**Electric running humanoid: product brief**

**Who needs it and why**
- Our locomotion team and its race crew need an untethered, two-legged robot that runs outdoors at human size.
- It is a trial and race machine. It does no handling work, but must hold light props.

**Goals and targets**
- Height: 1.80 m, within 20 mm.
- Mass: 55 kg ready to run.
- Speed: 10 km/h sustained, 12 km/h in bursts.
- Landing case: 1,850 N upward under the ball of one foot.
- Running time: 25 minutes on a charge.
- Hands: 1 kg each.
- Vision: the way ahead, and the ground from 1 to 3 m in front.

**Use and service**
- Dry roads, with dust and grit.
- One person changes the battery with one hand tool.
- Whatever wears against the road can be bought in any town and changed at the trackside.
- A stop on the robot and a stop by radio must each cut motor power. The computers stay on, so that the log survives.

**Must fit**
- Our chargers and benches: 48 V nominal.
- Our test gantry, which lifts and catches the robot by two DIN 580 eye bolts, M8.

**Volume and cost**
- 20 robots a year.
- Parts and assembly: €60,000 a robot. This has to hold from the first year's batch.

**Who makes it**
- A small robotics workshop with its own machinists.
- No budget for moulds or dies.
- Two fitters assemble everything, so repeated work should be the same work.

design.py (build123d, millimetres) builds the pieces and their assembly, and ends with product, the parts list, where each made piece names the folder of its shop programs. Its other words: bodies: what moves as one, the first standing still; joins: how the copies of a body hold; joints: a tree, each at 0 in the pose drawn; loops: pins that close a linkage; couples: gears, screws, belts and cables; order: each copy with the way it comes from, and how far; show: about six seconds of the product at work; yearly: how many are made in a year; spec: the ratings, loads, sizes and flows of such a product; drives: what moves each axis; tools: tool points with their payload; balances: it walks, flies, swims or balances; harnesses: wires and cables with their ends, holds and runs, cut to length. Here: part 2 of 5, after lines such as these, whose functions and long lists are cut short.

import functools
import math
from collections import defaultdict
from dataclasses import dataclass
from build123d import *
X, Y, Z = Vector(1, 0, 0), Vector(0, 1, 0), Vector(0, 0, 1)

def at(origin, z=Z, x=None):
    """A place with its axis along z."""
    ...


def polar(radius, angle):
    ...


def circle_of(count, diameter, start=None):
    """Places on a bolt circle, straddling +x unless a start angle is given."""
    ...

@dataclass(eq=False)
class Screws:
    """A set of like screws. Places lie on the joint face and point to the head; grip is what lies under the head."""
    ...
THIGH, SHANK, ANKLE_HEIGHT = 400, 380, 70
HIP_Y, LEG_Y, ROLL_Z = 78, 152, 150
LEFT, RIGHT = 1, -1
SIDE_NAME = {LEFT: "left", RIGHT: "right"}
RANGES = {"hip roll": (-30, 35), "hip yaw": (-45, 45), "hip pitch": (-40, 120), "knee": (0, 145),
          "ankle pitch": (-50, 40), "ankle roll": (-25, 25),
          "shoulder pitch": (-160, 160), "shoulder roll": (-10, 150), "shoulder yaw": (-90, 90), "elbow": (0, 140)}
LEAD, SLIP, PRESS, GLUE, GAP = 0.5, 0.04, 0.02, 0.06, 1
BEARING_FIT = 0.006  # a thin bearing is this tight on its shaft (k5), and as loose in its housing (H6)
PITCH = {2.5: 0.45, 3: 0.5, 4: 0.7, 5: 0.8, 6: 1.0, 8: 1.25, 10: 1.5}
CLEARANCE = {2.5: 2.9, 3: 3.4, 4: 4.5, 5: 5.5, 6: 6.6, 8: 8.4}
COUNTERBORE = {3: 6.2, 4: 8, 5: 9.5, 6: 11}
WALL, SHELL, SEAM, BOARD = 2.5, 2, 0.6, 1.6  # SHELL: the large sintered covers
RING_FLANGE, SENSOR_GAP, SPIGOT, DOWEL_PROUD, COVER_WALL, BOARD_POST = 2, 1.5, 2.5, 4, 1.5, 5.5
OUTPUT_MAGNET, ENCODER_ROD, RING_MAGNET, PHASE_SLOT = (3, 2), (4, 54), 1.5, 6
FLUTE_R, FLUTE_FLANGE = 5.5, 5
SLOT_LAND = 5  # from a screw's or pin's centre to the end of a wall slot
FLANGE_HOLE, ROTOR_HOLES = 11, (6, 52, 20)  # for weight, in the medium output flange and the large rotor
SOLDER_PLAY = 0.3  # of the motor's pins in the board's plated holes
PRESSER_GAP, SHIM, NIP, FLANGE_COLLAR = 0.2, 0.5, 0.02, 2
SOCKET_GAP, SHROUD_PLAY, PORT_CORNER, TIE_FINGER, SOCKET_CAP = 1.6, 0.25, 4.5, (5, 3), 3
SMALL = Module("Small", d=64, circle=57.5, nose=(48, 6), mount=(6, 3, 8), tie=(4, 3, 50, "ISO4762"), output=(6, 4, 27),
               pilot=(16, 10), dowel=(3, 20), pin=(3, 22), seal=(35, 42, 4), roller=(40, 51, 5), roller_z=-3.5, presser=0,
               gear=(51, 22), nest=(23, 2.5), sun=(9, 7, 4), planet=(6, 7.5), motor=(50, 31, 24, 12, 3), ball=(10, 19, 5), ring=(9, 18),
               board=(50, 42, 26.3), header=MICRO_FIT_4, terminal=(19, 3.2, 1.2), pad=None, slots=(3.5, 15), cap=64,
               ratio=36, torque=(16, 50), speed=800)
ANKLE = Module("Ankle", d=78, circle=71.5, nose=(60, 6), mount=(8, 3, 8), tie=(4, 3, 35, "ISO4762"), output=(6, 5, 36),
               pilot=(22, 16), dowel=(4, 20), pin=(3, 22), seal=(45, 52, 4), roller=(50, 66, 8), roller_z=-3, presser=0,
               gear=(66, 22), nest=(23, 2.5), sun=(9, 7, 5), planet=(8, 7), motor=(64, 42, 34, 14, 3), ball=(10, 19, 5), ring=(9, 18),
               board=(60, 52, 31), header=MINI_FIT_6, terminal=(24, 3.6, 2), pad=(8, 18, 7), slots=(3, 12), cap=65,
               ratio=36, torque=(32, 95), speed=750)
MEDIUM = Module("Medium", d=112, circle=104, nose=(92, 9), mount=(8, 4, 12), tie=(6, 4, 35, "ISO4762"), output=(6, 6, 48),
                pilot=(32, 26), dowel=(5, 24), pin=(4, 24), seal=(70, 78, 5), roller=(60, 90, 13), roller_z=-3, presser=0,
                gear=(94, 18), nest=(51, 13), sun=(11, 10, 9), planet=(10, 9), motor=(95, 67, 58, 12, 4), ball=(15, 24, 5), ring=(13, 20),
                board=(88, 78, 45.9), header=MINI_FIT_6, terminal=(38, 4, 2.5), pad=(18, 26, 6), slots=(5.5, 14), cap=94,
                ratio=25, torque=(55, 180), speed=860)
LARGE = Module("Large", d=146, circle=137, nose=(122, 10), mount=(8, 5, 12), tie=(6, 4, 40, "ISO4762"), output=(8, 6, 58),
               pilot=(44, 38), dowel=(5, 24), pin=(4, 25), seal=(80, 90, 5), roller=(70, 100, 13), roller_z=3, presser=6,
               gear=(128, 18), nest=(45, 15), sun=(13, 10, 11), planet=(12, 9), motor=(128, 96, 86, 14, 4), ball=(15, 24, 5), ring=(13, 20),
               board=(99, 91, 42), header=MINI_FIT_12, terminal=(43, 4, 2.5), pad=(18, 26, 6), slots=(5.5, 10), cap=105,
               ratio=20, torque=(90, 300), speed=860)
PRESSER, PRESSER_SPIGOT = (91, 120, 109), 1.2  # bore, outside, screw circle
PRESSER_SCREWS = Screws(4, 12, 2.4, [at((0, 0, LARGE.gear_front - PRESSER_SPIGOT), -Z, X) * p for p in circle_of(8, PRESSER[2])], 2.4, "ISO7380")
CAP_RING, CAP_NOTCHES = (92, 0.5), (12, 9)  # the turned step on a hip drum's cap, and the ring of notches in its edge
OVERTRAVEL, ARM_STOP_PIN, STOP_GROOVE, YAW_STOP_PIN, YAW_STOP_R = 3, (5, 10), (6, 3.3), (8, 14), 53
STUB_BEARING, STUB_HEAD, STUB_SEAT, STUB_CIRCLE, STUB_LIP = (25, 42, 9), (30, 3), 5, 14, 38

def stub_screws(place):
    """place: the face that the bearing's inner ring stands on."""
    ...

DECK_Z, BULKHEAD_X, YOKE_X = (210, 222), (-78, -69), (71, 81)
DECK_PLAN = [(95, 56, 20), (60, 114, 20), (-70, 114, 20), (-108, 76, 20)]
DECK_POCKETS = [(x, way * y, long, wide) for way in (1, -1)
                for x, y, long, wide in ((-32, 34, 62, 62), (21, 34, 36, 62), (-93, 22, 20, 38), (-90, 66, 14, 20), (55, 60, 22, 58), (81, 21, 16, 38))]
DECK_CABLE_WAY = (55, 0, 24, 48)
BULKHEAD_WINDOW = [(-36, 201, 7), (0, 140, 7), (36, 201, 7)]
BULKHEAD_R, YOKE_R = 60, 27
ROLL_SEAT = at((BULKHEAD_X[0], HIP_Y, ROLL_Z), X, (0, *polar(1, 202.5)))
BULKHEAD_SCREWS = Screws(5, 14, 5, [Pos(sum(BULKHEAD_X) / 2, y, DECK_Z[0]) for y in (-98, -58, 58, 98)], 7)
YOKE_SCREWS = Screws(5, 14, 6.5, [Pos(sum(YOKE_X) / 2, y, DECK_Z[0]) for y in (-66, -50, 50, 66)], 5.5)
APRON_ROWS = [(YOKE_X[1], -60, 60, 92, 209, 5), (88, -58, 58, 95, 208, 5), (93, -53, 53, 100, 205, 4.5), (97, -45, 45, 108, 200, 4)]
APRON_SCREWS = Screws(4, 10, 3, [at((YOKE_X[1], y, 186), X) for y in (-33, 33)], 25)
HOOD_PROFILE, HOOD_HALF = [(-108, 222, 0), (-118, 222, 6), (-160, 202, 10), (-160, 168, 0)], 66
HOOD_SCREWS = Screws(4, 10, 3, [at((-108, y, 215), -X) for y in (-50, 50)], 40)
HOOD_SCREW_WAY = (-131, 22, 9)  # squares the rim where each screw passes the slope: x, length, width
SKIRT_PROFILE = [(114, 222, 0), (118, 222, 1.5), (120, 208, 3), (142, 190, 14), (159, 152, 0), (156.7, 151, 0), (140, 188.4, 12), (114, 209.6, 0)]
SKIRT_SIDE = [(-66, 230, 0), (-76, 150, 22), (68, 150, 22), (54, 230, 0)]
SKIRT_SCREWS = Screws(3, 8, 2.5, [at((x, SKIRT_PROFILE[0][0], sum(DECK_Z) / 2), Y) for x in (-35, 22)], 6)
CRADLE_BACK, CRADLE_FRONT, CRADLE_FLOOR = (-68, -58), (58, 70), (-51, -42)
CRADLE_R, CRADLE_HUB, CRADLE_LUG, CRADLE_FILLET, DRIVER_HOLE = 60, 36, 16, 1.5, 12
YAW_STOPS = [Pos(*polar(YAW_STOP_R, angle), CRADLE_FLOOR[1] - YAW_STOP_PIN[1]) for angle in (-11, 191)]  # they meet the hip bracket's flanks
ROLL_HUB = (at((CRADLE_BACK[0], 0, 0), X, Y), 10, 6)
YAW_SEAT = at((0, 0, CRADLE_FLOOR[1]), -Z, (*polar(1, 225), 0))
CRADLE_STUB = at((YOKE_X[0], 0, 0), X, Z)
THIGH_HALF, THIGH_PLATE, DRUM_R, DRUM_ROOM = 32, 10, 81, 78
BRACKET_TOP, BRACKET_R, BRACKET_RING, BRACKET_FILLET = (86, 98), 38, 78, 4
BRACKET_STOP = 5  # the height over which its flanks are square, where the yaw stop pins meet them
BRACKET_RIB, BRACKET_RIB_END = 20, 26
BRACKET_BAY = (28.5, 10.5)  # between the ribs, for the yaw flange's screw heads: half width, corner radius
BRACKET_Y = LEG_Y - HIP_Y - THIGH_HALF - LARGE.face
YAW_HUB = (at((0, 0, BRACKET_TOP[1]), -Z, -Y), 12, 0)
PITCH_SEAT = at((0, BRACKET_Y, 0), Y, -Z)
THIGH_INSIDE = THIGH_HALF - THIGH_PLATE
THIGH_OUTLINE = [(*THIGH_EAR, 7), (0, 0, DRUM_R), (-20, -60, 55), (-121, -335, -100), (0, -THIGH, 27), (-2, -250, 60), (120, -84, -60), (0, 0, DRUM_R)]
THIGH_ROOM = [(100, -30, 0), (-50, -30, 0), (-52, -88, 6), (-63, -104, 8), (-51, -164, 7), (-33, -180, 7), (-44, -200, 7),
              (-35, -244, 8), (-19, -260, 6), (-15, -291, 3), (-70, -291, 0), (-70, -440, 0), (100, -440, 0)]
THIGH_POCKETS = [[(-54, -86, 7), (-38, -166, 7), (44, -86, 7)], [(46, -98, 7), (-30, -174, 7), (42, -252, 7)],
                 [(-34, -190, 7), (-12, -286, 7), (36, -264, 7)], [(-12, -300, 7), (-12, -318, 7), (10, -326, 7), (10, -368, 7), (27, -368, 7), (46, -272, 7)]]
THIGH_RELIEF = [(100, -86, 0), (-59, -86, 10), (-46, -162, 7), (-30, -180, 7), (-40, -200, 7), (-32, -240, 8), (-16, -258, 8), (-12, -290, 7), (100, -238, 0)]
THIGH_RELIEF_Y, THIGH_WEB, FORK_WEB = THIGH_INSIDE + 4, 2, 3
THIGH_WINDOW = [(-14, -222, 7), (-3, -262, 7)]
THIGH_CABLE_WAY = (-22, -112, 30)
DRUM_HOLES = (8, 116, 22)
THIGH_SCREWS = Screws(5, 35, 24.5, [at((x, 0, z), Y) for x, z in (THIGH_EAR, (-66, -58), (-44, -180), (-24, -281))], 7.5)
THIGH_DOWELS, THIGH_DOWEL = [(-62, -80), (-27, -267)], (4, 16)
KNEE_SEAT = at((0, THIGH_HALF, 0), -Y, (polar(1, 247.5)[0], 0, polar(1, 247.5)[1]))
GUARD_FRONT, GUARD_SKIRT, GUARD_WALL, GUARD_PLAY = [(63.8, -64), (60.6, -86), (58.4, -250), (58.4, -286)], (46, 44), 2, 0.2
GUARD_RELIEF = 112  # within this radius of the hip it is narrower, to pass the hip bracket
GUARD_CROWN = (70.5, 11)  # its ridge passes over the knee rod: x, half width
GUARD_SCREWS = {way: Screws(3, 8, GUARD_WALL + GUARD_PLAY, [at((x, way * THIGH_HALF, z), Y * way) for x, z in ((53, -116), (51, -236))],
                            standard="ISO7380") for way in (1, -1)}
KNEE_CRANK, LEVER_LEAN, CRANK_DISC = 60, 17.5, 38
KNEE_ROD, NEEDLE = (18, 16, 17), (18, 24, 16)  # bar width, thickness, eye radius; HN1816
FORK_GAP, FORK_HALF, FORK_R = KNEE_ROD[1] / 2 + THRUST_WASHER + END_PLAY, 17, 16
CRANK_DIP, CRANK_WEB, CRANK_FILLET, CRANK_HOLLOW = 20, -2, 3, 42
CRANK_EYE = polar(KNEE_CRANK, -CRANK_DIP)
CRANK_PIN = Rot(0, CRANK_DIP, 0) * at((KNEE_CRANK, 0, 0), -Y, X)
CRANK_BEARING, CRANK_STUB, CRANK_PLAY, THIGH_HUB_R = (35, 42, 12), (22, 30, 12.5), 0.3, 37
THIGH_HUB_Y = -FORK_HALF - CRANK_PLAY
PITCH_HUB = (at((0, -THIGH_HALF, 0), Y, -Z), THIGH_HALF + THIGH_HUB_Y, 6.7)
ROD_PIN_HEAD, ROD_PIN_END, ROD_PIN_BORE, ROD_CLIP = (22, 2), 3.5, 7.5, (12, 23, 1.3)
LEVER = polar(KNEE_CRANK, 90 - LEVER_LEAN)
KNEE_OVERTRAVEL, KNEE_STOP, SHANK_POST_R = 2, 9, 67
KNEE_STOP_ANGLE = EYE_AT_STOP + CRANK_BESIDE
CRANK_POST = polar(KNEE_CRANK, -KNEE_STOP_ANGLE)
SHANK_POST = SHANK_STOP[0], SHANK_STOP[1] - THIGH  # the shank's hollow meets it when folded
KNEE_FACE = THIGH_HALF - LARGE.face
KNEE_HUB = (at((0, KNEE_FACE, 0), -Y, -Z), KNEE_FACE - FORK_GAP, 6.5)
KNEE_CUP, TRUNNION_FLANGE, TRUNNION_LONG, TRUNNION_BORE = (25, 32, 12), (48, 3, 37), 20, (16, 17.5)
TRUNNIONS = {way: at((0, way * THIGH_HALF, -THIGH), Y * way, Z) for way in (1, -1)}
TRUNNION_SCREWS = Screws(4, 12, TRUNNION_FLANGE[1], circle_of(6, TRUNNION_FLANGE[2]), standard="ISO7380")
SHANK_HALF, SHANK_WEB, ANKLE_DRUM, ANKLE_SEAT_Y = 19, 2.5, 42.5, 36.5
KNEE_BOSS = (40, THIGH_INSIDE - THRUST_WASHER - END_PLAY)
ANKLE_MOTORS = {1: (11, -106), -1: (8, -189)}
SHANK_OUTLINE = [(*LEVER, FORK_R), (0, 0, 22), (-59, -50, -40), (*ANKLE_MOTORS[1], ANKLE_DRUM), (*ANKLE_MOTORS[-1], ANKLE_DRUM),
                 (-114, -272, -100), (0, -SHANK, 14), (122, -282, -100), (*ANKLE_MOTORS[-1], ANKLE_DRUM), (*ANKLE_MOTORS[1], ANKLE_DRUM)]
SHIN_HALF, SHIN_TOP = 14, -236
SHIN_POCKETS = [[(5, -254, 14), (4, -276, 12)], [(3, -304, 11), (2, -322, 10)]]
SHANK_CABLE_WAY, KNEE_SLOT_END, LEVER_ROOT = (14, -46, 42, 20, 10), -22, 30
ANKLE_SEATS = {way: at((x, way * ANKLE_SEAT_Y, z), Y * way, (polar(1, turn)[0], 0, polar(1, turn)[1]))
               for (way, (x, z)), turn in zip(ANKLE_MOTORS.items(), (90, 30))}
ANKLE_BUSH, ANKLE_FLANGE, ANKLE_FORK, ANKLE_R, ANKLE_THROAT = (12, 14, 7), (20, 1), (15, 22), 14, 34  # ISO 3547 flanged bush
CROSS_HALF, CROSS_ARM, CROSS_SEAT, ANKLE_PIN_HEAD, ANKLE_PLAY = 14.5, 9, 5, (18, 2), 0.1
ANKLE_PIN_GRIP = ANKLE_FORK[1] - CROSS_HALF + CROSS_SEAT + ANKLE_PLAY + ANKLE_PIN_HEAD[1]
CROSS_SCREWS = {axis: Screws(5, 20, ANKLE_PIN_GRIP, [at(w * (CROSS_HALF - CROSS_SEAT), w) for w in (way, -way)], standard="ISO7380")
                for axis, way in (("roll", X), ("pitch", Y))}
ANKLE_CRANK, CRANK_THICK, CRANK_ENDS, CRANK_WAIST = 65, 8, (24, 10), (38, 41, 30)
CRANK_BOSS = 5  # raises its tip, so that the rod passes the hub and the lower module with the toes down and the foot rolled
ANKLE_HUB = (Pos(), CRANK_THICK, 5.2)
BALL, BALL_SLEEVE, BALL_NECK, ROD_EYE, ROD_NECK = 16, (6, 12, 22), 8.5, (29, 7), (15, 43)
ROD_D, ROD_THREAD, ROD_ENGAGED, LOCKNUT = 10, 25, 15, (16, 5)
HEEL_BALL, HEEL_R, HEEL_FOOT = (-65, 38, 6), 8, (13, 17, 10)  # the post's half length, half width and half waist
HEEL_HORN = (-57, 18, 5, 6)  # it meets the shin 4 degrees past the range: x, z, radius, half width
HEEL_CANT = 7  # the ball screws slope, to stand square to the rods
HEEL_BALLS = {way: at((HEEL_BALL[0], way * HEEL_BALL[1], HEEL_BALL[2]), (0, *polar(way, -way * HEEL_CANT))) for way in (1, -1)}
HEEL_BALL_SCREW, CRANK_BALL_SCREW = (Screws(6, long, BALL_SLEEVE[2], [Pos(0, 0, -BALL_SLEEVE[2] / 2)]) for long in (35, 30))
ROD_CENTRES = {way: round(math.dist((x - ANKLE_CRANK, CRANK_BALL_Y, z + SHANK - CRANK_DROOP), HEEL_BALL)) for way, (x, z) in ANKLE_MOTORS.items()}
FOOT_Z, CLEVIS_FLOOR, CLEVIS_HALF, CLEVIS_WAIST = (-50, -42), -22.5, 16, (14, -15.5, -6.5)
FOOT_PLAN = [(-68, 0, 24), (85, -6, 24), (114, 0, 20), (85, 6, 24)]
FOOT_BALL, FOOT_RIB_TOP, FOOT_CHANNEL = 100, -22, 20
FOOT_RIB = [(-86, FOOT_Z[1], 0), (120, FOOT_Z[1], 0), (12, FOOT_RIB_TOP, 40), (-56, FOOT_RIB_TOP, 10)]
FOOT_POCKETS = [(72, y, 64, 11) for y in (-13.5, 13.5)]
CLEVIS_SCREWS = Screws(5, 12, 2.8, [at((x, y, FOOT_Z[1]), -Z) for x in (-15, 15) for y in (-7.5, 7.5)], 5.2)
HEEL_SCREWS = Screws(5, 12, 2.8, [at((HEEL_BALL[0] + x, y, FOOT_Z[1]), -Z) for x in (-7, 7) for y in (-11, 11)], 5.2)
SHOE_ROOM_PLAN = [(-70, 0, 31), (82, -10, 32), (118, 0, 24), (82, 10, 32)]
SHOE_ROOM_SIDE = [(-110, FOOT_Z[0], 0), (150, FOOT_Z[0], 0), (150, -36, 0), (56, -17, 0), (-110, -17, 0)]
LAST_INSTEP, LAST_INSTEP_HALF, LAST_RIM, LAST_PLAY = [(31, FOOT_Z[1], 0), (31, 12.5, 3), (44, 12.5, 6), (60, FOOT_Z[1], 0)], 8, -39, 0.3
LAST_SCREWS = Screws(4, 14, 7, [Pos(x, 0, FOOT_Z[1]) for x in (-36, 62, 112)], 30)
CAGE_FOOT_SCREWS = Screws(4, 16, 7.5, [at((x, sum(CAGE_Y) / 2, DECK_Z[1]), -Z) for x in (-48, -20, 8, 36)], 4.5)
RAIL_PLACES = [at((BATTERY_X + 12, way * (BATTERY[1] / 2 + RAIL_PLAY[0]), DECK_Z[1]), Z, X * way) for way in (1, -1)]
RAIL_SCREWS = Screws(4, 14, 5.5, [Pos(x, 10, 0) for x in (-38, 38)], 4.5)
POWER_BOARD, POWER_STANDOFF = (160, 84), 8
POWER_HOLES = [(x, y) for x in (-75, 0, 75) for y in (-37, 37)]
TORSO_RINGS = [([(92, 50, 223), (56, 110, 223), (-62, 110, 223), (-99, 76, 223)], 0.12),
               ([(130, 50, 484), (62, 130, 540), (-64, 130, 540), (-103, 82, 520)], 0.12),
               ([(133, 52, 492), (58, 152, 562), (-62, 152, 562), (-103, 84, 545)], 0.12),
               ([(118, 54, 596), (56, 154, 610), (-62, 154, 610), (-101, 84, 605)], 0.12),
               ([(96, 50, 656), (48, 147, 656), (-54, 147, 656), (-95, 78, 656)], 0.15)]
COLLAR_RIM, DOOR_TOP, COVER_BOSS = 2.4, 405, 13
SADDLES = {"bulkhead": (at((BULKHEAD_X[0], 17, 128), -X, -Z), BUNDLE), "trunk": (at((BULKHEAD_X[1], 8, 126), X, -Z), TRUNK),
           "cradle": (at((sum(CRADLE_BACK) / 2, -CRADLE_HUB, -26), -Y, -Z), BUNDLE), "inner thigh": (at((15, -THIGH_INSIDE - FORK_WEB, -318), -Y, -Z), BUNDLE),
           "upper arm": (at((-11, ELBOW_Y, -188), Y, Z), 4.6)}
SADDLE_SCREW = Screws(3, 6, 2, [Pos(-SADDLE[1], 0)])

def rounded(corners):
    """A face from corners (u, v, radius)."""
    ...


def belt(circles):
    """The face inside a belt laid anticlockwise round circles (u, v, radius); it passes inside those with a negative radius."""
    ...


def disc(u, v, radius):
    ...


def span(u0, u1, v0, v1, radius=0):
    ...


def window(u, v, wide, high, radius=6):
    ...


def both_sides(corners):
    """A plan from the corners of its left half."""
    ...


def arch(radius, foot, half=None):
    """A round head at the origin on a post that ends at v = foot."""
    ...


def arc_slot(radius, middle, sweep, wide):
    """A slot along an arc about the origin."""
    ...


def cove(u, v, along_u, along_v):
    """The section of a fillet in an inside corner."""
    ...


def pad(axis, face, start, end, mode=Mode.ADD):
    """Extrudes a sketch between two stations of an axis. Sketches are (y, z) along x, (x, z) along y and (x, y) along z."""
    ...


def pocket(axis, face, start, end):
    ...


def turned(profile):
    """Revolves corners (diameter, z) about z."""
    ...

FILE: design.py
def broken(profile):
    """Corners (diameter, z), with a chamfer on those that have a third number."""
    out = []
    for k, (d, z, *size) in enumerate(profile):
        for d2, z2, *_ in (profile[k - 1], profile[(k + 1) % len(profile)]) if size else ():
            share = size[0] / math.hypot((d2 - d) / 2, z2 - z)
            out.append((d + (d2 - d) * share, z + (z2 - z) * share))
        out += [] if size else [(d, z)]
    return out


def plug(places, d, start, end, mode=Mode.ADD):
    """A cylinder between two stations of each place's axis."""
    with Locations(*[p * Pos(0, 0, (start + end) / 2) for p in places]):
        Cylinder(d / 2, abs(end - start), mode=mode)


def holes(places, d, start, end):
    plug(places, d, start, end, Mode.SUBTRACT)


def bore(place, d, depth):
    """A seat sunk from a face, with its lead-in."""
    holes([place], d, -depth, 0)
    with Locations(place * Pos(0, 0, -LEAD / 2)):
        Cone(d / 2, d / 2 + LEAD, LEAD, mode=Mode.SUBTRACT)


def clearance_holes(screws, frames=(Pos(),)):
    places = [f * p for f in frames for p in screws.places]
    holes(places, CLEARANCE[screws.d], 0, screws.grip)
    if screws.sunk:
        holes(places, COUNTERBORE[screws.d], screws.grip, screws.grip + screws.sunk)


def tapped_holes(screws, frames=(Pos(),), through=None):
    depth = through or math.ceil(screws.length - screws.grip + 3.5 * PITCH[screws.d])
    holes([f * p for f in frames for p in screws.places], screws.d, -depth, 0)


def module_seat(m, seat):
    """Pilot bore and screw holes in the plate that carries a module."""
    bore(seat * Rot(180, 0, 0), m.nose[0], m.nose[1])
    clearance_holes(m.mount_screws(seat))


def flange_seat(m, hub, pilot=None):
    """Pilot bore, dowel hole and screw holes in the plate that a module turns. pilot: the bore's depth, if it is not through."""
    place, thick, _ = hub
    bore(place * Rot(180, 0, 0), m.pilot[0], pilot or thick)
    holes([place * Pos(m.output[2] / 2, 0)], m.dowel[0] + SLIP, 0, thick)
    clearance_holes(m.output_screws(hub))


def stop_groove(hub, middle, joint, apart=0):
    """The way of a stop pin, or of two so many degrees apart, in the plate that a small module turns."""
    (low, high), (wide, deep) = RANGES[joint], STOP_GROOVE
    extrude(arc_slot(SMALL.circle / 2, middle, high - low + 2 * OVERTRAVEL + apart, wide).moved(hub[0]), deep, dir=Plane(hub[0]).z_dir, mode=Mode.SUBTRACT)


def handed(side):
    if side == RIGHT:
        mirror(about=Plane.XZ, mode=Mode.REPLACE)


def sided(place, side):
    """A place of the left side, taken over to either side."""
    plane = Plane(place)
    return at(*(Vector(v.X, side * v.Y, v.Z) for v in (plane.origin, plane.z_dir, plane.x_dir)))


def on_sides(screws, sides=(LEFT, RIGHT)):
    return Screws(screws.d, screws.length, screws.grip, [sided(p, s) for s in sides for p in screws.places], screws.sunk, screws.standard)


# ======== Sculpted bodies

def oval(station, u0, u1, v0, v1, fullness, along):
    """A section between an ellipse (fullness 2) and a rectangle, across x or at a distance down the limb."""
    points = []
    for k in range(24):
        c, s = polar(1, 15 * k + 7.5)
        reach = (abs(c) ** fullness + abs(s) ** fullness) ** (-1 / fullness)
        u, v = (u0 + u1 + (u1 - u0) * c * reach) / 2, (v0 + v1 + (v1 - v0) * s * reach) / 2
        points.append((station, u, v) if along == "x" else (u, v, -station))
    return Wire([Edge.make_spline([Vector(p) for p in points], periodic=True, parameters=list(range(25)))])


def evened(rows, count=14):
    """Rows at even steps, on curves that pass through the given ones and never overshoot them."""
    steps = [math.hypot(b[0] - a[0], max(abs(v - u) for u, v in zip(a[1:5], b[1:5]))) for a, b in zip(rows, rows[1:])]
    rates = [[(v - u) / h for u, v in zip(a, b)] for a, b, h in zip(rows, rows[1:], steps)]
    slopes = [rates[0], *([2 * p * q / (p + q) if p * q > 0 else 0 for p, q in zip(a, b)] for a, b in zip(rates, rates[1:])), rates[-1]]
    out = []
    for i in range(count):
        s, k = i * sum(steps) / (count - 1), 0
        while k < len(steps) - 1 and s > steps[k]:
            s, k = s - steps[k], k + 1
        t, h = s / steps[k], steps[k]
        out.append([(1 + 2 * t) * (1 - t) ** 2 * a + t * (1 - t) ** 2 * h * p + t * t * (3 - 2 * t) * b + t * t * (t - 1) * h * q
                    for a, b, p, q in zip(rows[k], rows[k + 1], slopes[k], slopes[k + 1])])
    return out


def sculpted(rows, along="x", wall=0, ends=(0, 0)):
    """A smooth solid through rows. With a wall it is the room inside, its two end stations moved by ends."""
    inner = []
    for k, row in enumerate(rows):
        a, b = rows[max(k - 1, 0)], rows[min(k + 1, len(rows) - 1)]
        sizes = [row[i] + wall * math.hypot(1, (b[i] - a[i]) / (b[0] - a[0])) * (1 if i % 2 else -1) for i in range(1, 5)]
        inner.append((row[0] + ends[0] * (k == 0) + ends[1] * (k == len(rows) - 1), *sizes, row[5]))
    return Solid.make_loft([oval(*row, along) for row in evened(inner)])


def ring(corners, share, inset=0, rise=0):
    """A section of the torso: eight facets with blended corners."""
    left = [Vector(x - math.copysign(inset * f, x), y - inset * g, z + rise) for (x, y, z), f, g in zip(corners, (1, 0.5, 0.5, 1), (0.4, 1, 1, 0.4))]
    points = left + [Vector(p.X, -p.Y, p.Z) for p in reversed(left)]
    edges = []
    for before, point, after in zip(points[-1:] + points, points, points[1:] + points[:1]):
        edges.append(Edge.make_bezier(point + (before - point) * share, point, point + (after - point) * share))
        edges.append(Edge.make_line(point + (after - point) * share, after + (point - after) * share))
    return Wire(edges)


@functools.cache
def torso_body(inset=0):
    past = [-bool(inset)] + [0] * (len(TORSO_RINGS) - 2) + [bool(inset)]
    return Solid.make_loft([ring(*r, inset, rise) for r, rise in zip(TORSO_RINGS, past)], ruled=True)


def bosses(screws, d, within):
    """Screw bosses that stand on the joint face and end in a cover's wall."""
    with BuildPart() as posts:
        plug(screws.places, d, 0, screws.grip + screws.sunk)
        add(within, mode=Mode.INTERSECT)
    return posts.part


# ======== Joint modules

def front_housing_profile(m):
    nose, long = m.nose[0] - SLIP * (3 if m is LARGE else 1), m.nose[1]
    seat, relief, lip, throat = m.roller[1] - PRESS / 2, m.roller_z + 0.5, long - m.seal[2], m.seal[0] + 2
    step, end = (m.gear_front - PRESSER_SPIGOT + PRESSER_GAP, m.split) if m.presser else (m.gear_front + 0.5, m.split + PRESSER_GAP)
    mouth = [(m.gear[0], end, 0.3), (m.gear[0], step), (seat, step, 0.3)] if m.gear[0] > m.roller[1] else [(seat, end, 0.3)]
    recess = [(m.collar + 1, relief), (m.collar + 1, relief + FLANGE_COLLAR), (throat, relief + FLANGE_COLLAR)] if m.collar > m.seal[0] else [(throat, relief)]
    return broken([(nose, long, LEAD), (nose, 0), (m.d, 0, LEAD), (m.d, end, 0.3), *mouth,
                   (seat, m.roller_z), (m.race + 2, m.roller_z), (m.race + 2, relief), *recess,
                   (throat, lip), (m.seal[1], lip), (m.seal[1], long, LEAD)])


def wall_slots(m, screws, start, end):
    """Between the screws and the ring gear's pins, a thick wall is slotted from a joint face."""
    angles = sorted(math.degrees(math.atan2(p.position.Y, p.position.X)) for p in screws.places + m.pins)
    wide, radius = m.slots[0], (m.d + m.gear[0]) / 4
    land = math.degrees((2 * SLOT_LAND + wide) / radius)
    for first, last in zip(angles, angles[1:] + [angles[0] + 360]):
        pocket("z", arc_slot(radius, (first + last) / 2, last - first - land, wide), start, end)


def make_front_housing(m):
    with BuildPart() as housing:
        turned(front_housing_profile(m))
        tapped_holes(m.mount_screws(Pos()))
        tapped_holes(m.ties)
        holes(m.pins, m.pin[0] - PRESS, RING_FLANGE, RING_FLANGE - m.split)
        wall_slots(m, m.ties, m.split, m.split + m.slots[1])
        if m is LARGE:
            wall_slots(m, m.mount_screws(Pos()), -m.slots[1], 0)
            tapped_holes(PRESSER_SCREWS)
    return housing.part


def bearing_presser_profile():
    (inside, outside, _), spigot, front = PRESSER, LARGE.roller[1] - 0.1, LARGE.gear_front
    heel, back = front - PRESSER_SPIGOT, front - LARGE.presser
    return broken([(inside, front), (spigot, front, 0.2), (spigot, heel), (outside, heel, 0.3), (outside, back, 0.3), (inside, back, 2)])


def make_bearing_presser():
    with BuildPart() as presser:
        turned(bearing_presser_profile())
        clearance_holes(PRESSER_SCREWS)
    return presser.part


def output_flange_profile(m):
    spigot, top = m.pilot[0] - SLIP, m.roller_z + FLANGE_COLLAR
    foot = [(m.seal[0], top), (m.collar, top), (m.collar, m.roller_z, 0.2)] if m.collar > m.seal[0] else [(m.seal[0], m.roller_z, LEAD)]
    return broken([(spigot, m.face + SPIGOT, LEAD), (spigot, m.face), (m.seal[0], m.face, LEAD), *foot,
                   (m.pilot[1], m.roller_z, LEAD), (m.pilot[1], m.face + SPIGOT)])


def make_output_flange(m):
    count, thread, circle = m.output
    with BuildPart() as flange:
        turned(output_flange_profile(m))
        holes(circle_of(count, circle), CLEARANCE[thread], m.roller_z, m.face)
        holes([Pos(circle / 2, 0)], m.dowel[0] - PRESS, m.roller_z, m.face)
        if m is MEDIUM:
            holes(circle_of(count, circle, 0)[1:], FLANGE_HOLE, m.roller_z + 2, m.face)
    return flange.part


def motor_housing_profile(m, back=None):
    """back: where the turned blank ends, before the board's posts are milled from it."""
    front, stator, spigot = m.split - RING_FLANGE, m.motor[0] + GLUE, cover_bore(m) - SLIP
    lip = m.wall - m.ball[2]
    rear = [(spigot, back)] if back else [(spigot, m.floor), (m.ball[1] + 4, m.floor), (m.ball[1] + 4, lip - 1)]
    return broken([(m.d, front, 0.3), (m.d, m.cover_seat, 0.3), (spigot, m.cover_seat), *rear, (m.ball[1] - 2.5, rear[-1][1]),
                   (m.ball[1] - 2.5, lip), (m.ball[1] + BEARING_FIT, lip), (m.ball[1] + BEARING_FIT, m.wall, 0.3), (stator - 2, m.wall),
                   (stator - 2, m.stack_back), (stator, m.stack_back), (stator, front, 0.3)])


def terminal_slot(m, play=0):
    return window(-m.terminal[0], 0, PHASE_SLOT - play, 4 * m.terminal[1] + PHASE_SLOT - play)


def flute(m, angle):
    """Between two tie screws the wall is milled down, for weight and cooling."""
    radius, screw = m.motor[0] / 2 + WALL + FLUTE_R, m.circle / 2
    rib = math.acos((radius ** 2 + screw ** 2 - (FLUTE_R + m.tie[1] + 0.5) ** 2) / (2 * radius * screw))
    return arc_slot(radius, angle, 360 / m.tie[0] - 2 * math.degrees(rib), 2 * FLUTE_R)


def make_motor_housing(m):
    with BuildPart() as housing:
        turned(motor_housing_profile(m))
        if m is LARGE:
            wall_slots(m, m.ties, m.split - RING_FLANGE, m.wall + 1)
        else:
            for k in range(m.tie[0]):
                pocket("z", flute(m, 360 * k / m.tie[0]), m.cover_seat, m.split - RING_FLANGE - FLUTE_FLANGE)
        plug(m.board_screws.places, BOARD_POST, m.board_z - m.cover_seat, 0)
        tapped_holes(m.board_screws, through=m.wall - m.board_z)
        clearance_holes(m.ties)
        pocket("z", terminal_slot(m), m.wall, m.board_z)
    return housing.part


def rotor_shaft_profile(m):
    """The sun's knurl ends short of the journal. In the hip sizes the hub is a cup round the reducer's first stage."""
    journal, collar, hub, hole = m.ball[0] + BEARING_FIT, m.ball[0] + 2.5, m.motor[2] - GLUE, m.sun[1] - PRESS
    seat, shoulder = m.ring[0] - GLUE, m.tail + RING_MAGNET
    front = [(hub - 4, m.web), (hub - 4, m.stack_front), (hub, m.stack_front, LEAD)] if m.nest_end < m.stack_front else [(hub, m.web, LEAD)]
    return broken([*front, (hub, m.stack_back), (hub + 2, m.stack_back), (hub + 2, m.stack_back - 1), (collar, m.stack_back - 1), (collar, m.wall),
                   (journal, m.wall), (journal, shoulder, 0.2), (seat, shoulder), (seat, m.tail), (hole, m.tail), (hole, m.web)])


def make_rotor_shaft(m):
    with BuildPart() as shaft:
        turned(rotor_shaft_profile(m))
        if m is LARGE:
            holes(circle_of(*ROTOR_HOLES[:2]), ROTOR_HOLES[2], m.wall, m.web)
    return shaft.part


def encoder_rod_profile(stock=0):
    """It bottoms in the planet carrier, and centres the output magnet in a pocket."""
    (d, long), (magnet, deep) = ENCODER_ROD, OUTPUT_MAGNET
    return broken([(0, long), (d + 2 * stock, long, 0.4 + stock), (d + 2 * stock, 0, 0.1 + stock), (magnet + 0.1, 0), (magnet + 0.1, deep), (0, deep)])


def make_encoder_rod():
    with BuildPart() as rod:
        turned(encoder_rod_profile())
    return rod.part


def cover_bore(m):
    return m.board[0] + (1 if m.cap == m.d else 2)


def rear_cover_profile(m):
    brim = [] if m.cap == m.d else [(m.d, m.brim, 0.3), (m.cap, m.brim)]
    d, step = CAP_RING
    edge = [(m.cap, m.back + step, 1.5), (d + 2 * step, m.back + step), (d, m.back)] if m is LARGE else [(m.cap, m.back, 1.2 if brim else 0.3)]
    return broken([(m.d, m.cover_seat, 0.3), *brim, *edge, (0, m.back), (0, m.back + COVER_WALL),
                   (cover_bore(m), m.back + COVER_WALL), (cover_bore(m), m.cover_seat, 0.3)])


def make_rear_cover(m):
    start, half = m.port
    with BuildPart() as cover:
        turned(rear_cover_profile(m))
        clearance_holes(m.ties)
        pocket("z", span(start, m.d, -half, half, PORT_CORNER), m.cover_seat, m.back)
        for k in range(1, m.tie[0] * (m is SMALL)):
            pocket("z", flute(m, 360 * k / m.tie[0]), m.cover_seat, m.back + FLUTE_FLANGE)
        if m is LARGE:
            holes(circle_of(CAP_NOTCHES[0], CAP_RING[0], 0)[2:-1], CAP_NOTCHES[1], m.back, m.back + CAP_RING[1])
    return cover.part


def make_port_shroud(m):
    """Bonded in the cover's notch, it closes round the sockets and leaves the plugs' latches free. Except on the Medium, each cable is tied to a finger."""
    (start, half), mouth, top = m.port, m.board[2], m.board_z - BOARD
    side, (finger, thick) = m.header.wide / 2 + SHROUD_PLAY, TIE_FINGER
    with BuildPart() as shroud:
        pad("z", span(start, m.d, -half, half, PORT_CORNER), m.cover_seat, m.back)
        pad("z", disc(0, 0, max(m.cap / 2, math.ceil(math.hypot(mouth + 2, half)))), m.cover_seat, m.back, Mode.INTERSECT)
        for y in m.sockets:
            pocket("z", span(0, mouth + SHROUD_PLAY, y - side, y + side), m.cover_seat, top - m.header.high - SHROUD_PLAY)
            pocket("z", span(start + COVER_WALL, m.d, y - side, y + side, PORT_CORNER - COVER_WALL), top, m.back)
            if m is not MEDIUM:
                end = mouth + m.header.plug + m.header.tie + 3
                pad("z", span(mouth + 1, end, y - finger / 2, y + finger / 2), top, top + thick)
                pad("z", window(end + 1, y, 2, finger + 3, 0), top, top + thick)
        pocket("z", disc(0, 0, cover_bore(m) / 2 + SHROUD_PLAY), m.cover_seat, top - SHROUD_PLAY)
    return shroud.part


def make_drive_board(m):
    with BuildPart() as board:
        pad("z", disc(0, 0, m.board[0] / 2), 0, BOARD)
        holes(circle_of(4, m.board[1]), 2.7, 0, BOARD)
        behind, apart = m.header.pegs
        holes([Pos(m.board[2] - behind, y + step) for y in m.sockets for step in {-apart / 2, apart / 2}], 3, 0, BOARD)
        holes(m.terminals, m.terminal[2] + SOLDER_PLAY, 0, BOARD)
    return board.part


def make_power_board():
    with BuildPart() as board:
        pad("z", window(0, 0, *POWER_BOARD, 0), 0, BOARD)
        holes([Pos(x, y) for x, y in POWER_HOLES], 3.2, 0, BOARD)
    return board.part


# ======== Pelvis and hips

def stub_seat(place, through):
    bore(place, STUB_BEARING[0] + SLIP, STUB_SEAT)
    tapped_holes(stub_screws(place), through=through - STUB_SEAT)


def stub_bearing_seat(place, thick):
    bore(place * Rot(180, 0, 0), STUB_BEARING[1] - PRESS, STUB_BEARING[2])
    holes([place], STUB_LIP, 0, thick)


def stub_shaft_profile():
    d, wide = STUB_BEARING[0] + PRESS / 2, STUB_BEARING[2]
    return broken([(0, wide + STUB_HEAD[1]), (STUB_HEAD[0], wide + STUB_HEAD[1], LEAD), (STUB_HEAD[0], wide), (d, wide), (d, -STUB_SEAT, LEAD), (0, -STUB_SEAT)])


def make_stub_shaft():
    with BuildPart() as shaft:
        turned(stub_shaft_profile())
        clearance_holes(stub_screws(Pos()))
    return shaft.part


def make_waist_deck():
    with BuildPart() as deck:
        pad("z", both_sides(DECK_PLAN), *DECK_Z)
        for size in DECK_POCKETS:
            pocket("z", window(*size), DECK_Z[0] + WALL, DECK_Z[1])
        pocket("z", window(*DECK_CABLE_WAY), *DECK_Z)
        for screws in (BULKHEAD_SCREWS, YOKE_SCREWS, on_sides(CAGE_FOOT_SCREWS)):
            clearance_holes(screws)
        thick = DECK_Z[1] - DECK_Z[0]
        tapped_holes(RAIL_SCREWS, RAIL_PLACES, thick)
        tapped_holes(HOOD_SCREWS)
        tapped_holes(on_sides(SKIRT_SCREWS))
    return deck.part


def make_roll_bulkhead():
    top = DECK_Z[0]
    with BuildPart() as bulkhead:
        pad("x", belt([(HIP_Y, ROLL_Z, BULKHEAD_R), (102, top - 6, 6), (-102, top - 6, 6), (-HIP_Y, ROLL_Z, BULKHEAD_R), (0, 90, -30)]), *BULKHEAD_X)
        pocket("x", rounded(BULKHEAD_WINDOW), *BULKHEAD_X)
        for side in (LEFT, RIGHT):
            module_seat(MEDIUM, sided(ROLL_SEAT, side))
            tapped_holes(SADDLE_SCREW, [sided(SADDLES[name][0], side) for name in ("bulkhead", "trunk")], MEDIUM.nose[1])
        tapped_holes(BULKHEAD_SCREWS)
    return bulkhead.part


def make_pelvis_yoke():
    top = DECK_Z[0]
    with BuildPart() as yoke:
        pad("x", belt([(HIP_Y, ROLL_Z, YOKE_R), (HIP_Y, top - 4, 4), (-HIP_Y, top - 4, 4), (-HIP_Y, ROLL_Z, YOKE_R), (0, 120, -40)]), *YOKE_X)
        pocket("x", window(0, 186, 48, 26), *YOKE_X)
        for side in (LEFT, RIGHT):
            stub_bearing_seat(Pos(0, side * HIP_Y, ROLL_Z) * CRADLE_STUB, YOKE_X[1] - YOKE_X[0])
        tapped_holes(YOKE_SCREWS)
        tapped_holes(APRON_SCREWS, through=YOKE_X[1] - YOKE_X[0])
    return yoke.part


def make_pelvis_apron():
    with BuildPart() as apron:
        add(sculpted(APRON_ROWS))
        add(sculpted(APRON_ROWS, wall=SHELL, ends=(-1, -SHELL)), mode=Mode.SUBTRACT)
        add(bosses(APRON_SCREWS, COVER_BOSS, sculpted(APRON_ROWS, wall=1, ends=(-1, -1))))
        clearance_holes(APRON_SCREWS)
    return apron.part


def make_pelvis_hood():
    (x0, z0, _), *_, (x1, z1, _) = HOOD_PROFILE
    inside = [(x1 + WALL, z1, 0), (x1 + WALL, 200.5, 8), (-117, z0 - WALL, 2), (x0 - 3, z0 - WALL, 0), (x0 - 3, DECK_Z[0] - 1, 0), (x0, DECK_Z[0] - 1, 0)]
    with BuildPart() as hood:
        pad("y", rounded(HOOD_PROFILE + inside), -HOOD_HALF, HOOD_HALF)
        for place in HOOD_SCREWS.places:
            pocket("z", window(HOOD_SCREW_WAY[0], place.position.Y, *HOOD_SCREW_WAY[1:]), z1, z0)
        clearance_holes(HOOD_SCREWS)
    return hood.part


def make_pelvis_skirt(side):
    with BuildPart() as skirt:
        pad("x", rounded(SKIRT_PROFILE), -100, 100)
        pad("y", rounded(SKIRT_SIDE), 0, 200, Mode.INTERSECT)
        clearance_holes(SKIRT_SCREWS)
        handed(side)
    return skirt.part


def make_hip_cradle():
    back, front, floor = CRADLE_BACK[0], CRADLE_FRONT[1], CRADLE_FLOOR[0]
    with BuildPart() as cradle:
        pad("z", belt([(back, CRADLE_HUB, 0), (back, -CRADLE_HUB, 0), (0, 0, CRADLE_R), (front, -CRADLE_LUG, 0), (front, CRADLE_LUG, 0), (0, 0, CRADLE_R)]), *CRADLE_FLOOR)
        pad("x", arch(CRADLE_HUB, floor), *CRADLE_BACK)
        pad("x", arch(CRADLE_LUG, floor), *CRADLE_FRONT)
        for x, way, half in ((CRADLE_BACK[1], 1, CRADLE_HUB), (CRADLE_FRONT[0], -1, CRADLE_LUG)):
            pad("y", cove(x, CRADLE_FLOOR[1], way * CRADLE_FILLET, CRADLE_FILLET), -half, half)
        plug([CRADLE_STUB], STUB_HEAD[0], -GAP, 0)
        for side in SIDE_NAME:  # one cradle serves both hips
            holes([sided(place, side) for place in YAW_STOPS], YAW_STOP_PIN[0] - PRESS, 0, YAW_STOP_PIN[1])
            tapped_holes(SADDLE_SCREW, [sided(SADDLES["cradle"][0], side)])
        flange_seat(MEDIUM, ROLL_HUB)
        module_seat(MEDIUM, YAW_SEAT)
        stub_seat(CRADLE_STUB, YOKE_X[0] - CRADLE_FRONT[0])
        pocket("x", disc(0, -MEDIUM.output[2] / 2, DRIVER_HOLE / 2), *CRADLE_FRONT)  # way for the driver
        for way in (1, -1):
            pocket("x", disc(way * (CRADLE_LUG + 8), -MEDIUM.output[2] / 4, 9), *CRADLE_FRONT)  # way for the counterbore
    return cradle.part


def make_hip_bracket():
    crest, outside, (bay, corner) = BRACKET_Y - BRACKET_RIB, BRACKET_Y + LARGE.nose[1], BRACKET_BAY
    with BuildPart() as bracket:
        pad("y", arch(BRACKET_RING, BRACKET_TOP[1], BRACKET_R), crest, outside)
        pad("y", span(-LARGE.d / 2, LARGE.d / 2, -DRUM_R, BRACKET_TOP[1]), crest, outside, Mode.INTERSECT)  # two flats for the vise
        pocket("z", span(-BRACKET_RING, BRACKET_RING, crest, BRACKET_Y), -BRACKET_RING, BRACKET_RIB_END)
        pad("x", cove(BRACKET_Y, BRACKET_RIB_END, -BRACKET_FILLET, -BRACKET_FILLET), -LARGE.d / 2, LARGE.d / 2)
        pocket("y", disc(0, 0, LARGE.d / 2 + GAP), crest, BRACKET_Y)
        pocket("z", span(-BRACKET_RING, BRACKET_RING, crest, outside), BRACKET_TOP[1] - BRACKET_STOP, BRACKET_TOP[1])
        pad("z", arch(BRACKET_R, outside), *BRACKET_TOP)
        pad("x", cove(crest, BRACKET_TOP[0], -BRACKET_FILLET, -BRACKET_FILLET), -BRACKET_R, BRACKET_R)
        pocket("y", span(-bay, bay, 0, BRACKET_TOP[0], corner), crest - BRACKET_FILLET, BRACKET_Y)
        flange_seat(MEDIUM, YAW_HUB)
        module_seat(LARGE, PITCH_SEAT)
    return bracket.part


# ======== Legs

def drum_room(with_stop):
    room = disc(0, 0, DRUM_ROOM)
    if not with_stop:
        return room
    room = (room - belt([(*polar(radius, KNEE_STOP_ANGLE), KNEE_STOP) for radius in (KNEE_CRANK, DRUM_R)])).face()
    return room.fillet_2d(7, [v for v in room.vertices() if v.Y > 1 and math.hypot(v.X, v.Y) > DRUM_ROOM - 1])

def make_thigh_half(way, side):
    """way: 1 the outer half, which carries the knee module; -1 the inner, which the pitch module turns."""
    outside = way * THIGH_HALF
    with BuildPart() as half:
        pad("y", belt(THIGH_OUTLINE), 0, outside)
        pocket("y", drum_room(way < 0), 0, way * THIGH_INSIDE)
        pocket("y", rounded(THIGH_ROOM), 0, way * THIGH_INSIDE)
        pocket("y", rounded(THIGH_RELIEF), 0, way * THIGH_RELIEF_Y)
        for corners in THIGH_POCKETS[:-1]:
            pocket("y", rounded(corners), way * (THIGH_RELIEF_Y + THIGH_WEB), outside)
        pocket("y", rounded(THIGH_POCKETS[-1]), way * (THIGH_INSIDE + FORK_WEB), outside)
        pocket("y", belt(THIGH_WINDOW), way * THIGH_INSIDE, outside)
        pocket("y", disc(*THIGH_CABLE_WAY[:2], THIGH_CABLE_WAY[2] / 2), 0, outside)
        for post in (SHANK_POST, CRANK_POST) if way < 0 else (SHANK_POST,):
            pad("y", disc(*post, KNEE_STOP), way * math.ceil(FORK_GAP), way * THIGH_INSIDE)
        bore(TRUNNIONS[way], KNEE_CUP[0] + PRESS, THIGH_PLATE)
        tapped_holes(TRUNNION_SCREWS, [TRUNNIONS[way]], THIGH_PLATE)
        holes([at((x, 0, z), Y * way) for x, z in THIGH_DOWELS], THIGH_DOWEL[0] + (SLIP if way > 0 else -PRESS), 0, THIGH_HALF)
        tapped_holes(GUARD_SCREWS[way], through=THIGH_PLATE)
        if way > 0:
            module_seat(LARGE, KNEE_SEAT)
            clearance_holes(THIGH_SCREWS)
        else:
            pad("y", disc(0, 0, THIGH_HUB_R), -THIGH_INSIDE, THIGH_HUB_Y)
            flange_seat(LARGE, PITCH_HUB, PITCH_HUB[1] - CRANK_BEARING[2])
            bore(at(Y * THIGH_HUB_Y, Y), CRANK_BEARING[1] - 2 * PRESS, CRANK_BEARING[2])
            count, circle, d = DRUM_HOLES
            for place in circle_of(count, circle, KNEE_STOP_ANGLE)[1:]:
                if (place.position - CRANK_POST).length > d:
                    pocket("y", disc(place.position.X, place.position.Y, d / 2), -THIGH_INSIDE, outside)
            tapped_holes(THIGH_SCREWS)
            tapped_holes(SADDLE_SCREW, [SADDLES["inner thigh"][0]], FORK_WEB)
        handed(side)
    return half.part


def make_thigh_guard():
    (x0, z0), *_, (_, z1), (x2, z2) = GUARD_FRONT
    inside, outside, (crown, half) = THIGH_HALF + GUARD_PLAY, THIGH_HALF + GUARD_PLAY + GUARD_WALL, GUARD_CROWN

    def section(x, z):
        left = [(crown + GUARD_WALL, half + 1, 20), (x + 3, outside, 3), (x - 30, outside, 0), (x - 30, inside, 0), (x, inside, 0), (x, THIGH_INSIDE, 0),
                (crown - 4, THIGH_INSIDE - 2, 0), (crown, half, 3)]
        return rounded(left + [(u, -v, r) for u, v, r in reversed(left)]).moved(Pos(0, 0, z))

    with BuildPart() as guard:
        loft([section(x, z) for x, z in GUARD_FRONT], ruled=True)
        skirt = [(x0 - 1, z0 + 1, 0), (GUARD_SKIRT[0], z0 - 44, 8), (GUARD_SKIRT[1], z1, 8), (x2 - 3, z2 - 1, 0), (0, z2 - 1, 0), (0, z0 + 1, 0)]
        pocket("y", rounded(skirt), -outside - 1, outside + 1)
        for way, screws in GUARD_SCREWS.items():
            pocket("y", disc(0, 0, GUARD_RELIEF), way * (THIGH_HALF - 4), way * (outside + 1))
            clearance_holes(screws)
    return guard.part


def make_knee_crank(side, stock=0):
    screws = LARGE.output_screws(KNEE_HUB)
    inside, outside, long = CRANK_STUB
    with BuildPart() as crank:
        pad("y", belt([(0, 0, CRANK_DISC), (*CRANK_EYE, FORK_R)]), -FORK_HALF, KNEE_FACE)
        pad("y", disc(0, 0, outside / 2 + PRESS + stock), -FORK_HALF - long, -FORK_HALF)
        chamfer(crank.faces().sort_by(Axis.Y)[0].edges(), 0.3)
        pocket("x", span(-FORK_GAP, FORK_GAP, -2 * CRANK_DISC, CRANK_WEB, CRANK_FILLET), -CRANK_DISC, 2 * KNEE_CRANK)
        pocket("y", belt([(*CRANK_EYE, 12.5), (*polar(2 * KNEE_CRANK, -CRANK_DIP), 16)]), FORK_HALF, KNEE_FACE)  # room for the pin's clip
        pocket("y", disc(0, 0, CRANK_HOLLOW / 2), -FORK_GAP, KNEE_FACE)
        pocket("y", disc(0, 0, inside / 2), -FORK_HALF - long, -FORK_GAP)
        bore(CRANK_PIN * Pos(0, 0, FORK_HALF), NEEDLE[0] + PRESS, 2 * FORK_HALF)
        flange_seat(LARGE, KNEE_HUB, SPIGOT + GAP)
        holes(screws.places, COUNTERBORE[screws.d], screws.grip, KNEE_FACE + FORK_HALF)  # screws and driver pass the web and the far cheek
        handed(side)
    return crank.part


def make_knee_rod():
    wide, thick, eye = KNEE_ROD
    blend = 30
    waist = [(wide / 2 + blend, -THIGH + 30, -blend), (wide / 2 + blend, -30, -blend)]
    with BuildPart() as rod:
        pad("y", belt([(0, 0, eye), *[(-x, z, r) for x, z, r in reversed(waist)], (0, -THIGH, eye), *waist]), -thick / 2, thick / 2)
        for z in (0, -THIGH):
            bore(at((0, thick / 2, z), Y), NEEDLE[1] - 2 * PRESS, thick)
    return rod.part


def rod_pin_profile(stock=0):
    d, (head, high), groove = NEEDLE[0] + 2 * stock, ROD_PIN_HEAD, -FORK_HALF - ROD_CLIP[2] - 0.05
    end = -FORK_HALF - ROD_PIN_END
    return broken([(ROD_PIN_BORE, FORK_HALF + high), (head, FORK_HALF + high, LEAD), (head, FORK_HALF), (d, FORK_HALF), (d, -FORK_HALF),
                   (ROD_CLIP[0], -FORK_HALF), (ROD_CLIP[0], groove), (d, groove), (d, end, LEAD + stock), (ROD_PIN_BORE, end)])


def make_rod_pin():
    with BuildPart() as pin:
        turned(rod_pin_profile())
    return pin.part


def knee_trunnion_profile(stock=0):
    d, (flange, thick, _), (inside, deep) = KNEE_CUP[0] + 2 * stock, TRUNNION_FLANGE, TRUNNION_BORE  # the bore holds grease
    return broken([(0, thick), (flange, thick, 1), (flange, 0), (d, 0), (d, -TRUNNION_LONG, LEAD + stock),
                   (inside, -TRUNNION_LONG), (inside, deep - TRUNNION_LONG), (0, deep - TRUNNION_LONG)])


def make_knee_trunnion():
    with BuildPart() as trunnion:
        turned(knee_trunnion_profile())
        clearance_holes(TRUNNION_SCREWS)
    return trunnion.part


def ankle_bush_seat(place):
    """Bored through, so that both cheeks of a fork are cut in line; the bush stops on its flange."""
    holes([place], ANKLE_FLANGE[0] + 0.5, -ANKLE_FLANGE[1], 0)
    bore(place * Pos(0, 0, -ANKLE_FLANGE[1]), ANKLE_BUSH[1] - PRESS, ANKLE_FORK[1] - ANKLE_FORK[0])


def make_shank(side):
    throat = ANKLE_THROAT - SHANK
    with BuildPart() as shank:
        pad("y", belt(SHANK_OUTLINE), -ANKLE_FORK[1], ANKLE_FORK[1])
        for way in (1, -1):
            pocket("y", span(-60, 60, throat + 10, LEVER_ROOT), way * SHANK_HALF, way * ANKLE_FORK[1])
            pocket("y", span(-60, 60, LEVER_ROOT, 80), way * FORK_HALF, way * ANKLE_FORK[1])
            pocket("y", span(-60, 60, throat + 10, SHIN_TOP), way * SHIN_HALF, way * ANKLE_FORK[1])
            for circles in SHIN_POCKETS:
                pocket("y", belt(circles), way * SHANK_WEB, way * ANKLE_FORK[1])
        for way, (x, z) in ANKLE_MOTORS.items():
            pad("y", disc(x, z, ANKLE_DRUM - LEAD), way * SHANK_HALF, way * (ANKLE_SEAT_Y + ANKLE.nose[1]))
            pocket("y", disc(x, z, (ANKLE.d + GAP) / 2), -way * SHANK_HALF, way * ANKLE_SEAT_Y)
            module_seat(ANKLE, ANKLE_SEATS[way])
            ankle_bush_seat(at((0, way * ANKLE_FORK[1], -SHANK), Y * way))
        pocket("y", window(*SHANK_CABLE_WAY), -SHANK_HALF, SHANK_HALF)
        pad("y", disc(0, 0, KNEE_BOSS[0] / 2), -KNEE_BOSS[1], KNEE_BOSS[1])
        pocket("x", span(-FORK_GAP, FORK_GAP, KNEE_SLOT_END - FORK_GAP, 90, FORK_GAP), -60, 60)
        pocket("x", span(-ANKLE_FORK[0], ANKLE_FORK[0], -SHANK - 40, throat, 7), -60, 60)
        for way in (Y, -Y):
            bore(at(way * KNEE_BOSS[1], way), KNEE_CUP[1] - 2 * PRESS, KNEE_BOSS[1])
        bore(at((LEVER[0], FORK_HALF, LEVER[1]), Y), NEEDLE[0] + PRESS, 2 * FORK_HALF)
        handed(side)
    return shank.part


def make_ankle_crank():
    (x, y, hollow), (hub, tip), top = CRANK_WAIST, CRANK_ENDS, CRANK_THICK + CRANK_BOSS
    with BuildPart() as crank:
        pad("z", belt([(0, 0, hub), (x, -y, -hollow), (ANKLE_CRANK, 0, tip), (x, y, -hollow)]), 0, top)
        pocket("y", span(-ANKLE_CRANK, ANKLE_CRANK - tip, CRANK_THICK, 2 * top, CRANK_BOSS), -y, y)
        flange_seat(ANKLE, ANKLE_HUB)
        holes([Pos(ANKLE_CRANK, 0)], BALL_SLEEVE[0], 0, top)
    return crank.part


def ankle_rod_profile(way):
    """The origin is the upper ball's centre."""
    top = ROD_ENGAGED - ROD_NECK[1]
    foot = -ROD_CENTRES[way] - top
    return broken([(0, top), (ROD_D, top, 1), (ROD_D, foot, 1), (0, foot)])


def make_ankle_rod(way):
    with BuildPart() as rod:
        turned(ankle_rod_profile(way))
    return rod.part


def make_ankle_cross():
    with BuildPart() as cross:
        Box(2 * CROSS_HALF, 2 * CROSS_HALF, 2 * CROSS_ARM)
        chamfer(cross.edges().filter_by(Axis.Z), CROSS_HALF - CROSS_ARM)
        for way in (X, Y, -X, -Y):
            bore(at(way * CROSS_HALF, way), ANKLE_BUSH[0], CROSS_SEAT)
        for screws in CROSS_SCREWS.values():
            tapped_holes(screws, through=CROSS_HALF - CROSS_SEAT - 1)
        holes([Pos()], 7.5, -CROSS_ARM, CROSS_ARM)  # the four threads run out here
    return cross.part


def ankle_pin_profile(stock=0):
    d, (head, high) = ANKLE_BUSH[0] - SLIP + 2 * stock, ANKLE_PIN_HEAD
    return broken([(head, ANKLE_PIN_GRIP, LEAD), (head, ANKLE_PIN_GRIP - high), (d, ANKLE_PIN_GRIP - high), (d, 0, LEAD + stock),
                   (CLEARANCE[5], 0), (CLEARANCE[5], ANKLE_PIN_GRIP)])


def make_ankle_pin():
    with BuildPart() as pin:
        turned(ankle_pin_profile())
    return pin.part


def make_foot_clevis():
    inner, outer = ANKLE_FORK
    with BuildPart() as clevis:
        side = [(CLEVIS_HALF, FOOT_Z[1], 0), (CLEVIS_HALF, CLEVIS_FLOOR, 0), CLEVIS_WAIST]
        pad("x", belt([(0, 0, ANKLE_R), *[(-y, z, r) for y, z, r in reversed(side)], *side]), -outer, outer)
        pocket("y", span(-inner, inner, CLEVIS_FLOOR, 40, 6), -CLEVIS_HALF, CLEVIS_HALF)
        for way in (X, -X):
            ankle_bush_seat(at(way * outer, way))
        tapped_holes(CLEVIS_SCREWS)
    return clevis.part


def make_heel_post():
    (x, y, z), (long, wide, waist), (*nose, horn) = HEEL_BALL, HEEL_FOOT, HEEL_HORN
    seat = Vector(y, z) - polar(BALL_SLEEVE[2] / 2, -HEEL_CANT)
    low, high = (seat + polar(way * (HEEL_R + 2), 90 - HEEL_CANT) for way in (-0.8, 1))
    flank = [(wide, FOOT_Z[1], 0), (wide, FOOT_Z[1] + 15, 2), (waist - 6, -16, 7), (low.X, low.Y, 0), (high.X, high.Y, 0)]
    side = [(x, seat.Y, HEEL_R), (x - long, FOOT_Z[1], 0), (x + long, FOOT_Z[1], 0)]
    with BuildPart() as post:
        pad("y", belt(side), -y, y)
        pad("x", rounded(flank + [(-u, v, r) for u, v, r in reversed(flank)]), x - long, x + long, Mode.INTERSECT)
        pad("y", belt([*side, nose]), -horn, horn)
        tapped_holes(HEEL_BALL_SCREW, HEEL_BALLS.values())
        tapped_holes(HEEL_SCREWS)
    return post.part


def foot_ribs(play=0):
    with BuildPart() as ribs:
        for way in (1, -1):
            pad("y", rounded([(x, z + play * bool(r), r) for x, z, r in FOOT_RIB]), way * (FOOT_CHANNEL - play), way * 40)
        pad("z", belt([(x, y, r + play) for x, y, r in FOOT_PLAN]), FOOT_Z[0], 0, Mode.INTERSECT)
    return ribs.part


def make_foot_plate():
    with BuildPart() as plate:
        pad("z", belt(FOOT_PLAN), *FOOT_Z)
        add(foot_ribs())
        for size in FOOT_POCKETS:
            pocket("z", window(*size), FOOT_Z[0] + 4, FOOT_Z[1])
        clearance_holes(CLEVIS_SCREWS)
        clearance_holes(HEEL_SCREWS)
        tapped_holes(LAST_SCREWS, through=FOOT_Z[1] - FOOT_Z[0])
    return plate.part


def shoe_room(inset=0):
    with BuildPart() as room:
        pad("z", belt([(x, y, r - inset) for x, y, r in SHOE_ROOM_PLAN]), FOOT_Z[0], 0)
        pad("y", rounded([(x, z - inset, r) for x, z, r in SHOE_ROOM_SIDE]), -60, 60, Mode.INTERSECT)
    return room.part


def make_foot_last():
    back, arch_x = LAST_INSTEP[0][0], LAST_SCREWS.places[0].position.X
    with BuildPart() as hollow:
        add(shoe_room(WALL))
        pad("y", span(back + WALL, 200, LAST_RIM, 0), -60, 60, Mode.INTERSECT)
    with BuildPart() as heel_cup:
        pad("z", belt([(x, y, r - WALL) for x, y, r in SHOE_ROOM_PLAN]), LAST_RIM, 0)
        pad("y", span(-120, back, LAST_RIM, 0), -60, 60, Mode.INTERSECT)
    with BuildPart() as last:
        add(shoe_room())
        add([hollow.part, heel_cup.part], mode=Mode.SUBTRACT)
        pocket("z", belt([(x, y, r + LAST_PLAY) for x, y, r in FOOT_PLAN]), FOOT_Z[0], LAST_RIM)
        pad("z", window(arch_x, 0, 6, 2 * SHOE_ROOM_PLAN[0][2] + 2, 0), FOOT_Z[1], FOOT_RIB_TOP + 5)  # it bridges the plate's ribs
        add(foot_ribs(LAST_PLAY), mode=Mode.SUBTRACT)
        add(bosses(LAST_SCREWS, COVER_BOSS, shoe_room(WALL / 2)))
        pad("y", rounded(LAST_INSTEP), -LAST_INSTEP_HALF, LAST_INSTEP_HALF)
        clearance_holes(LAST_SCREWS)
    return last.part
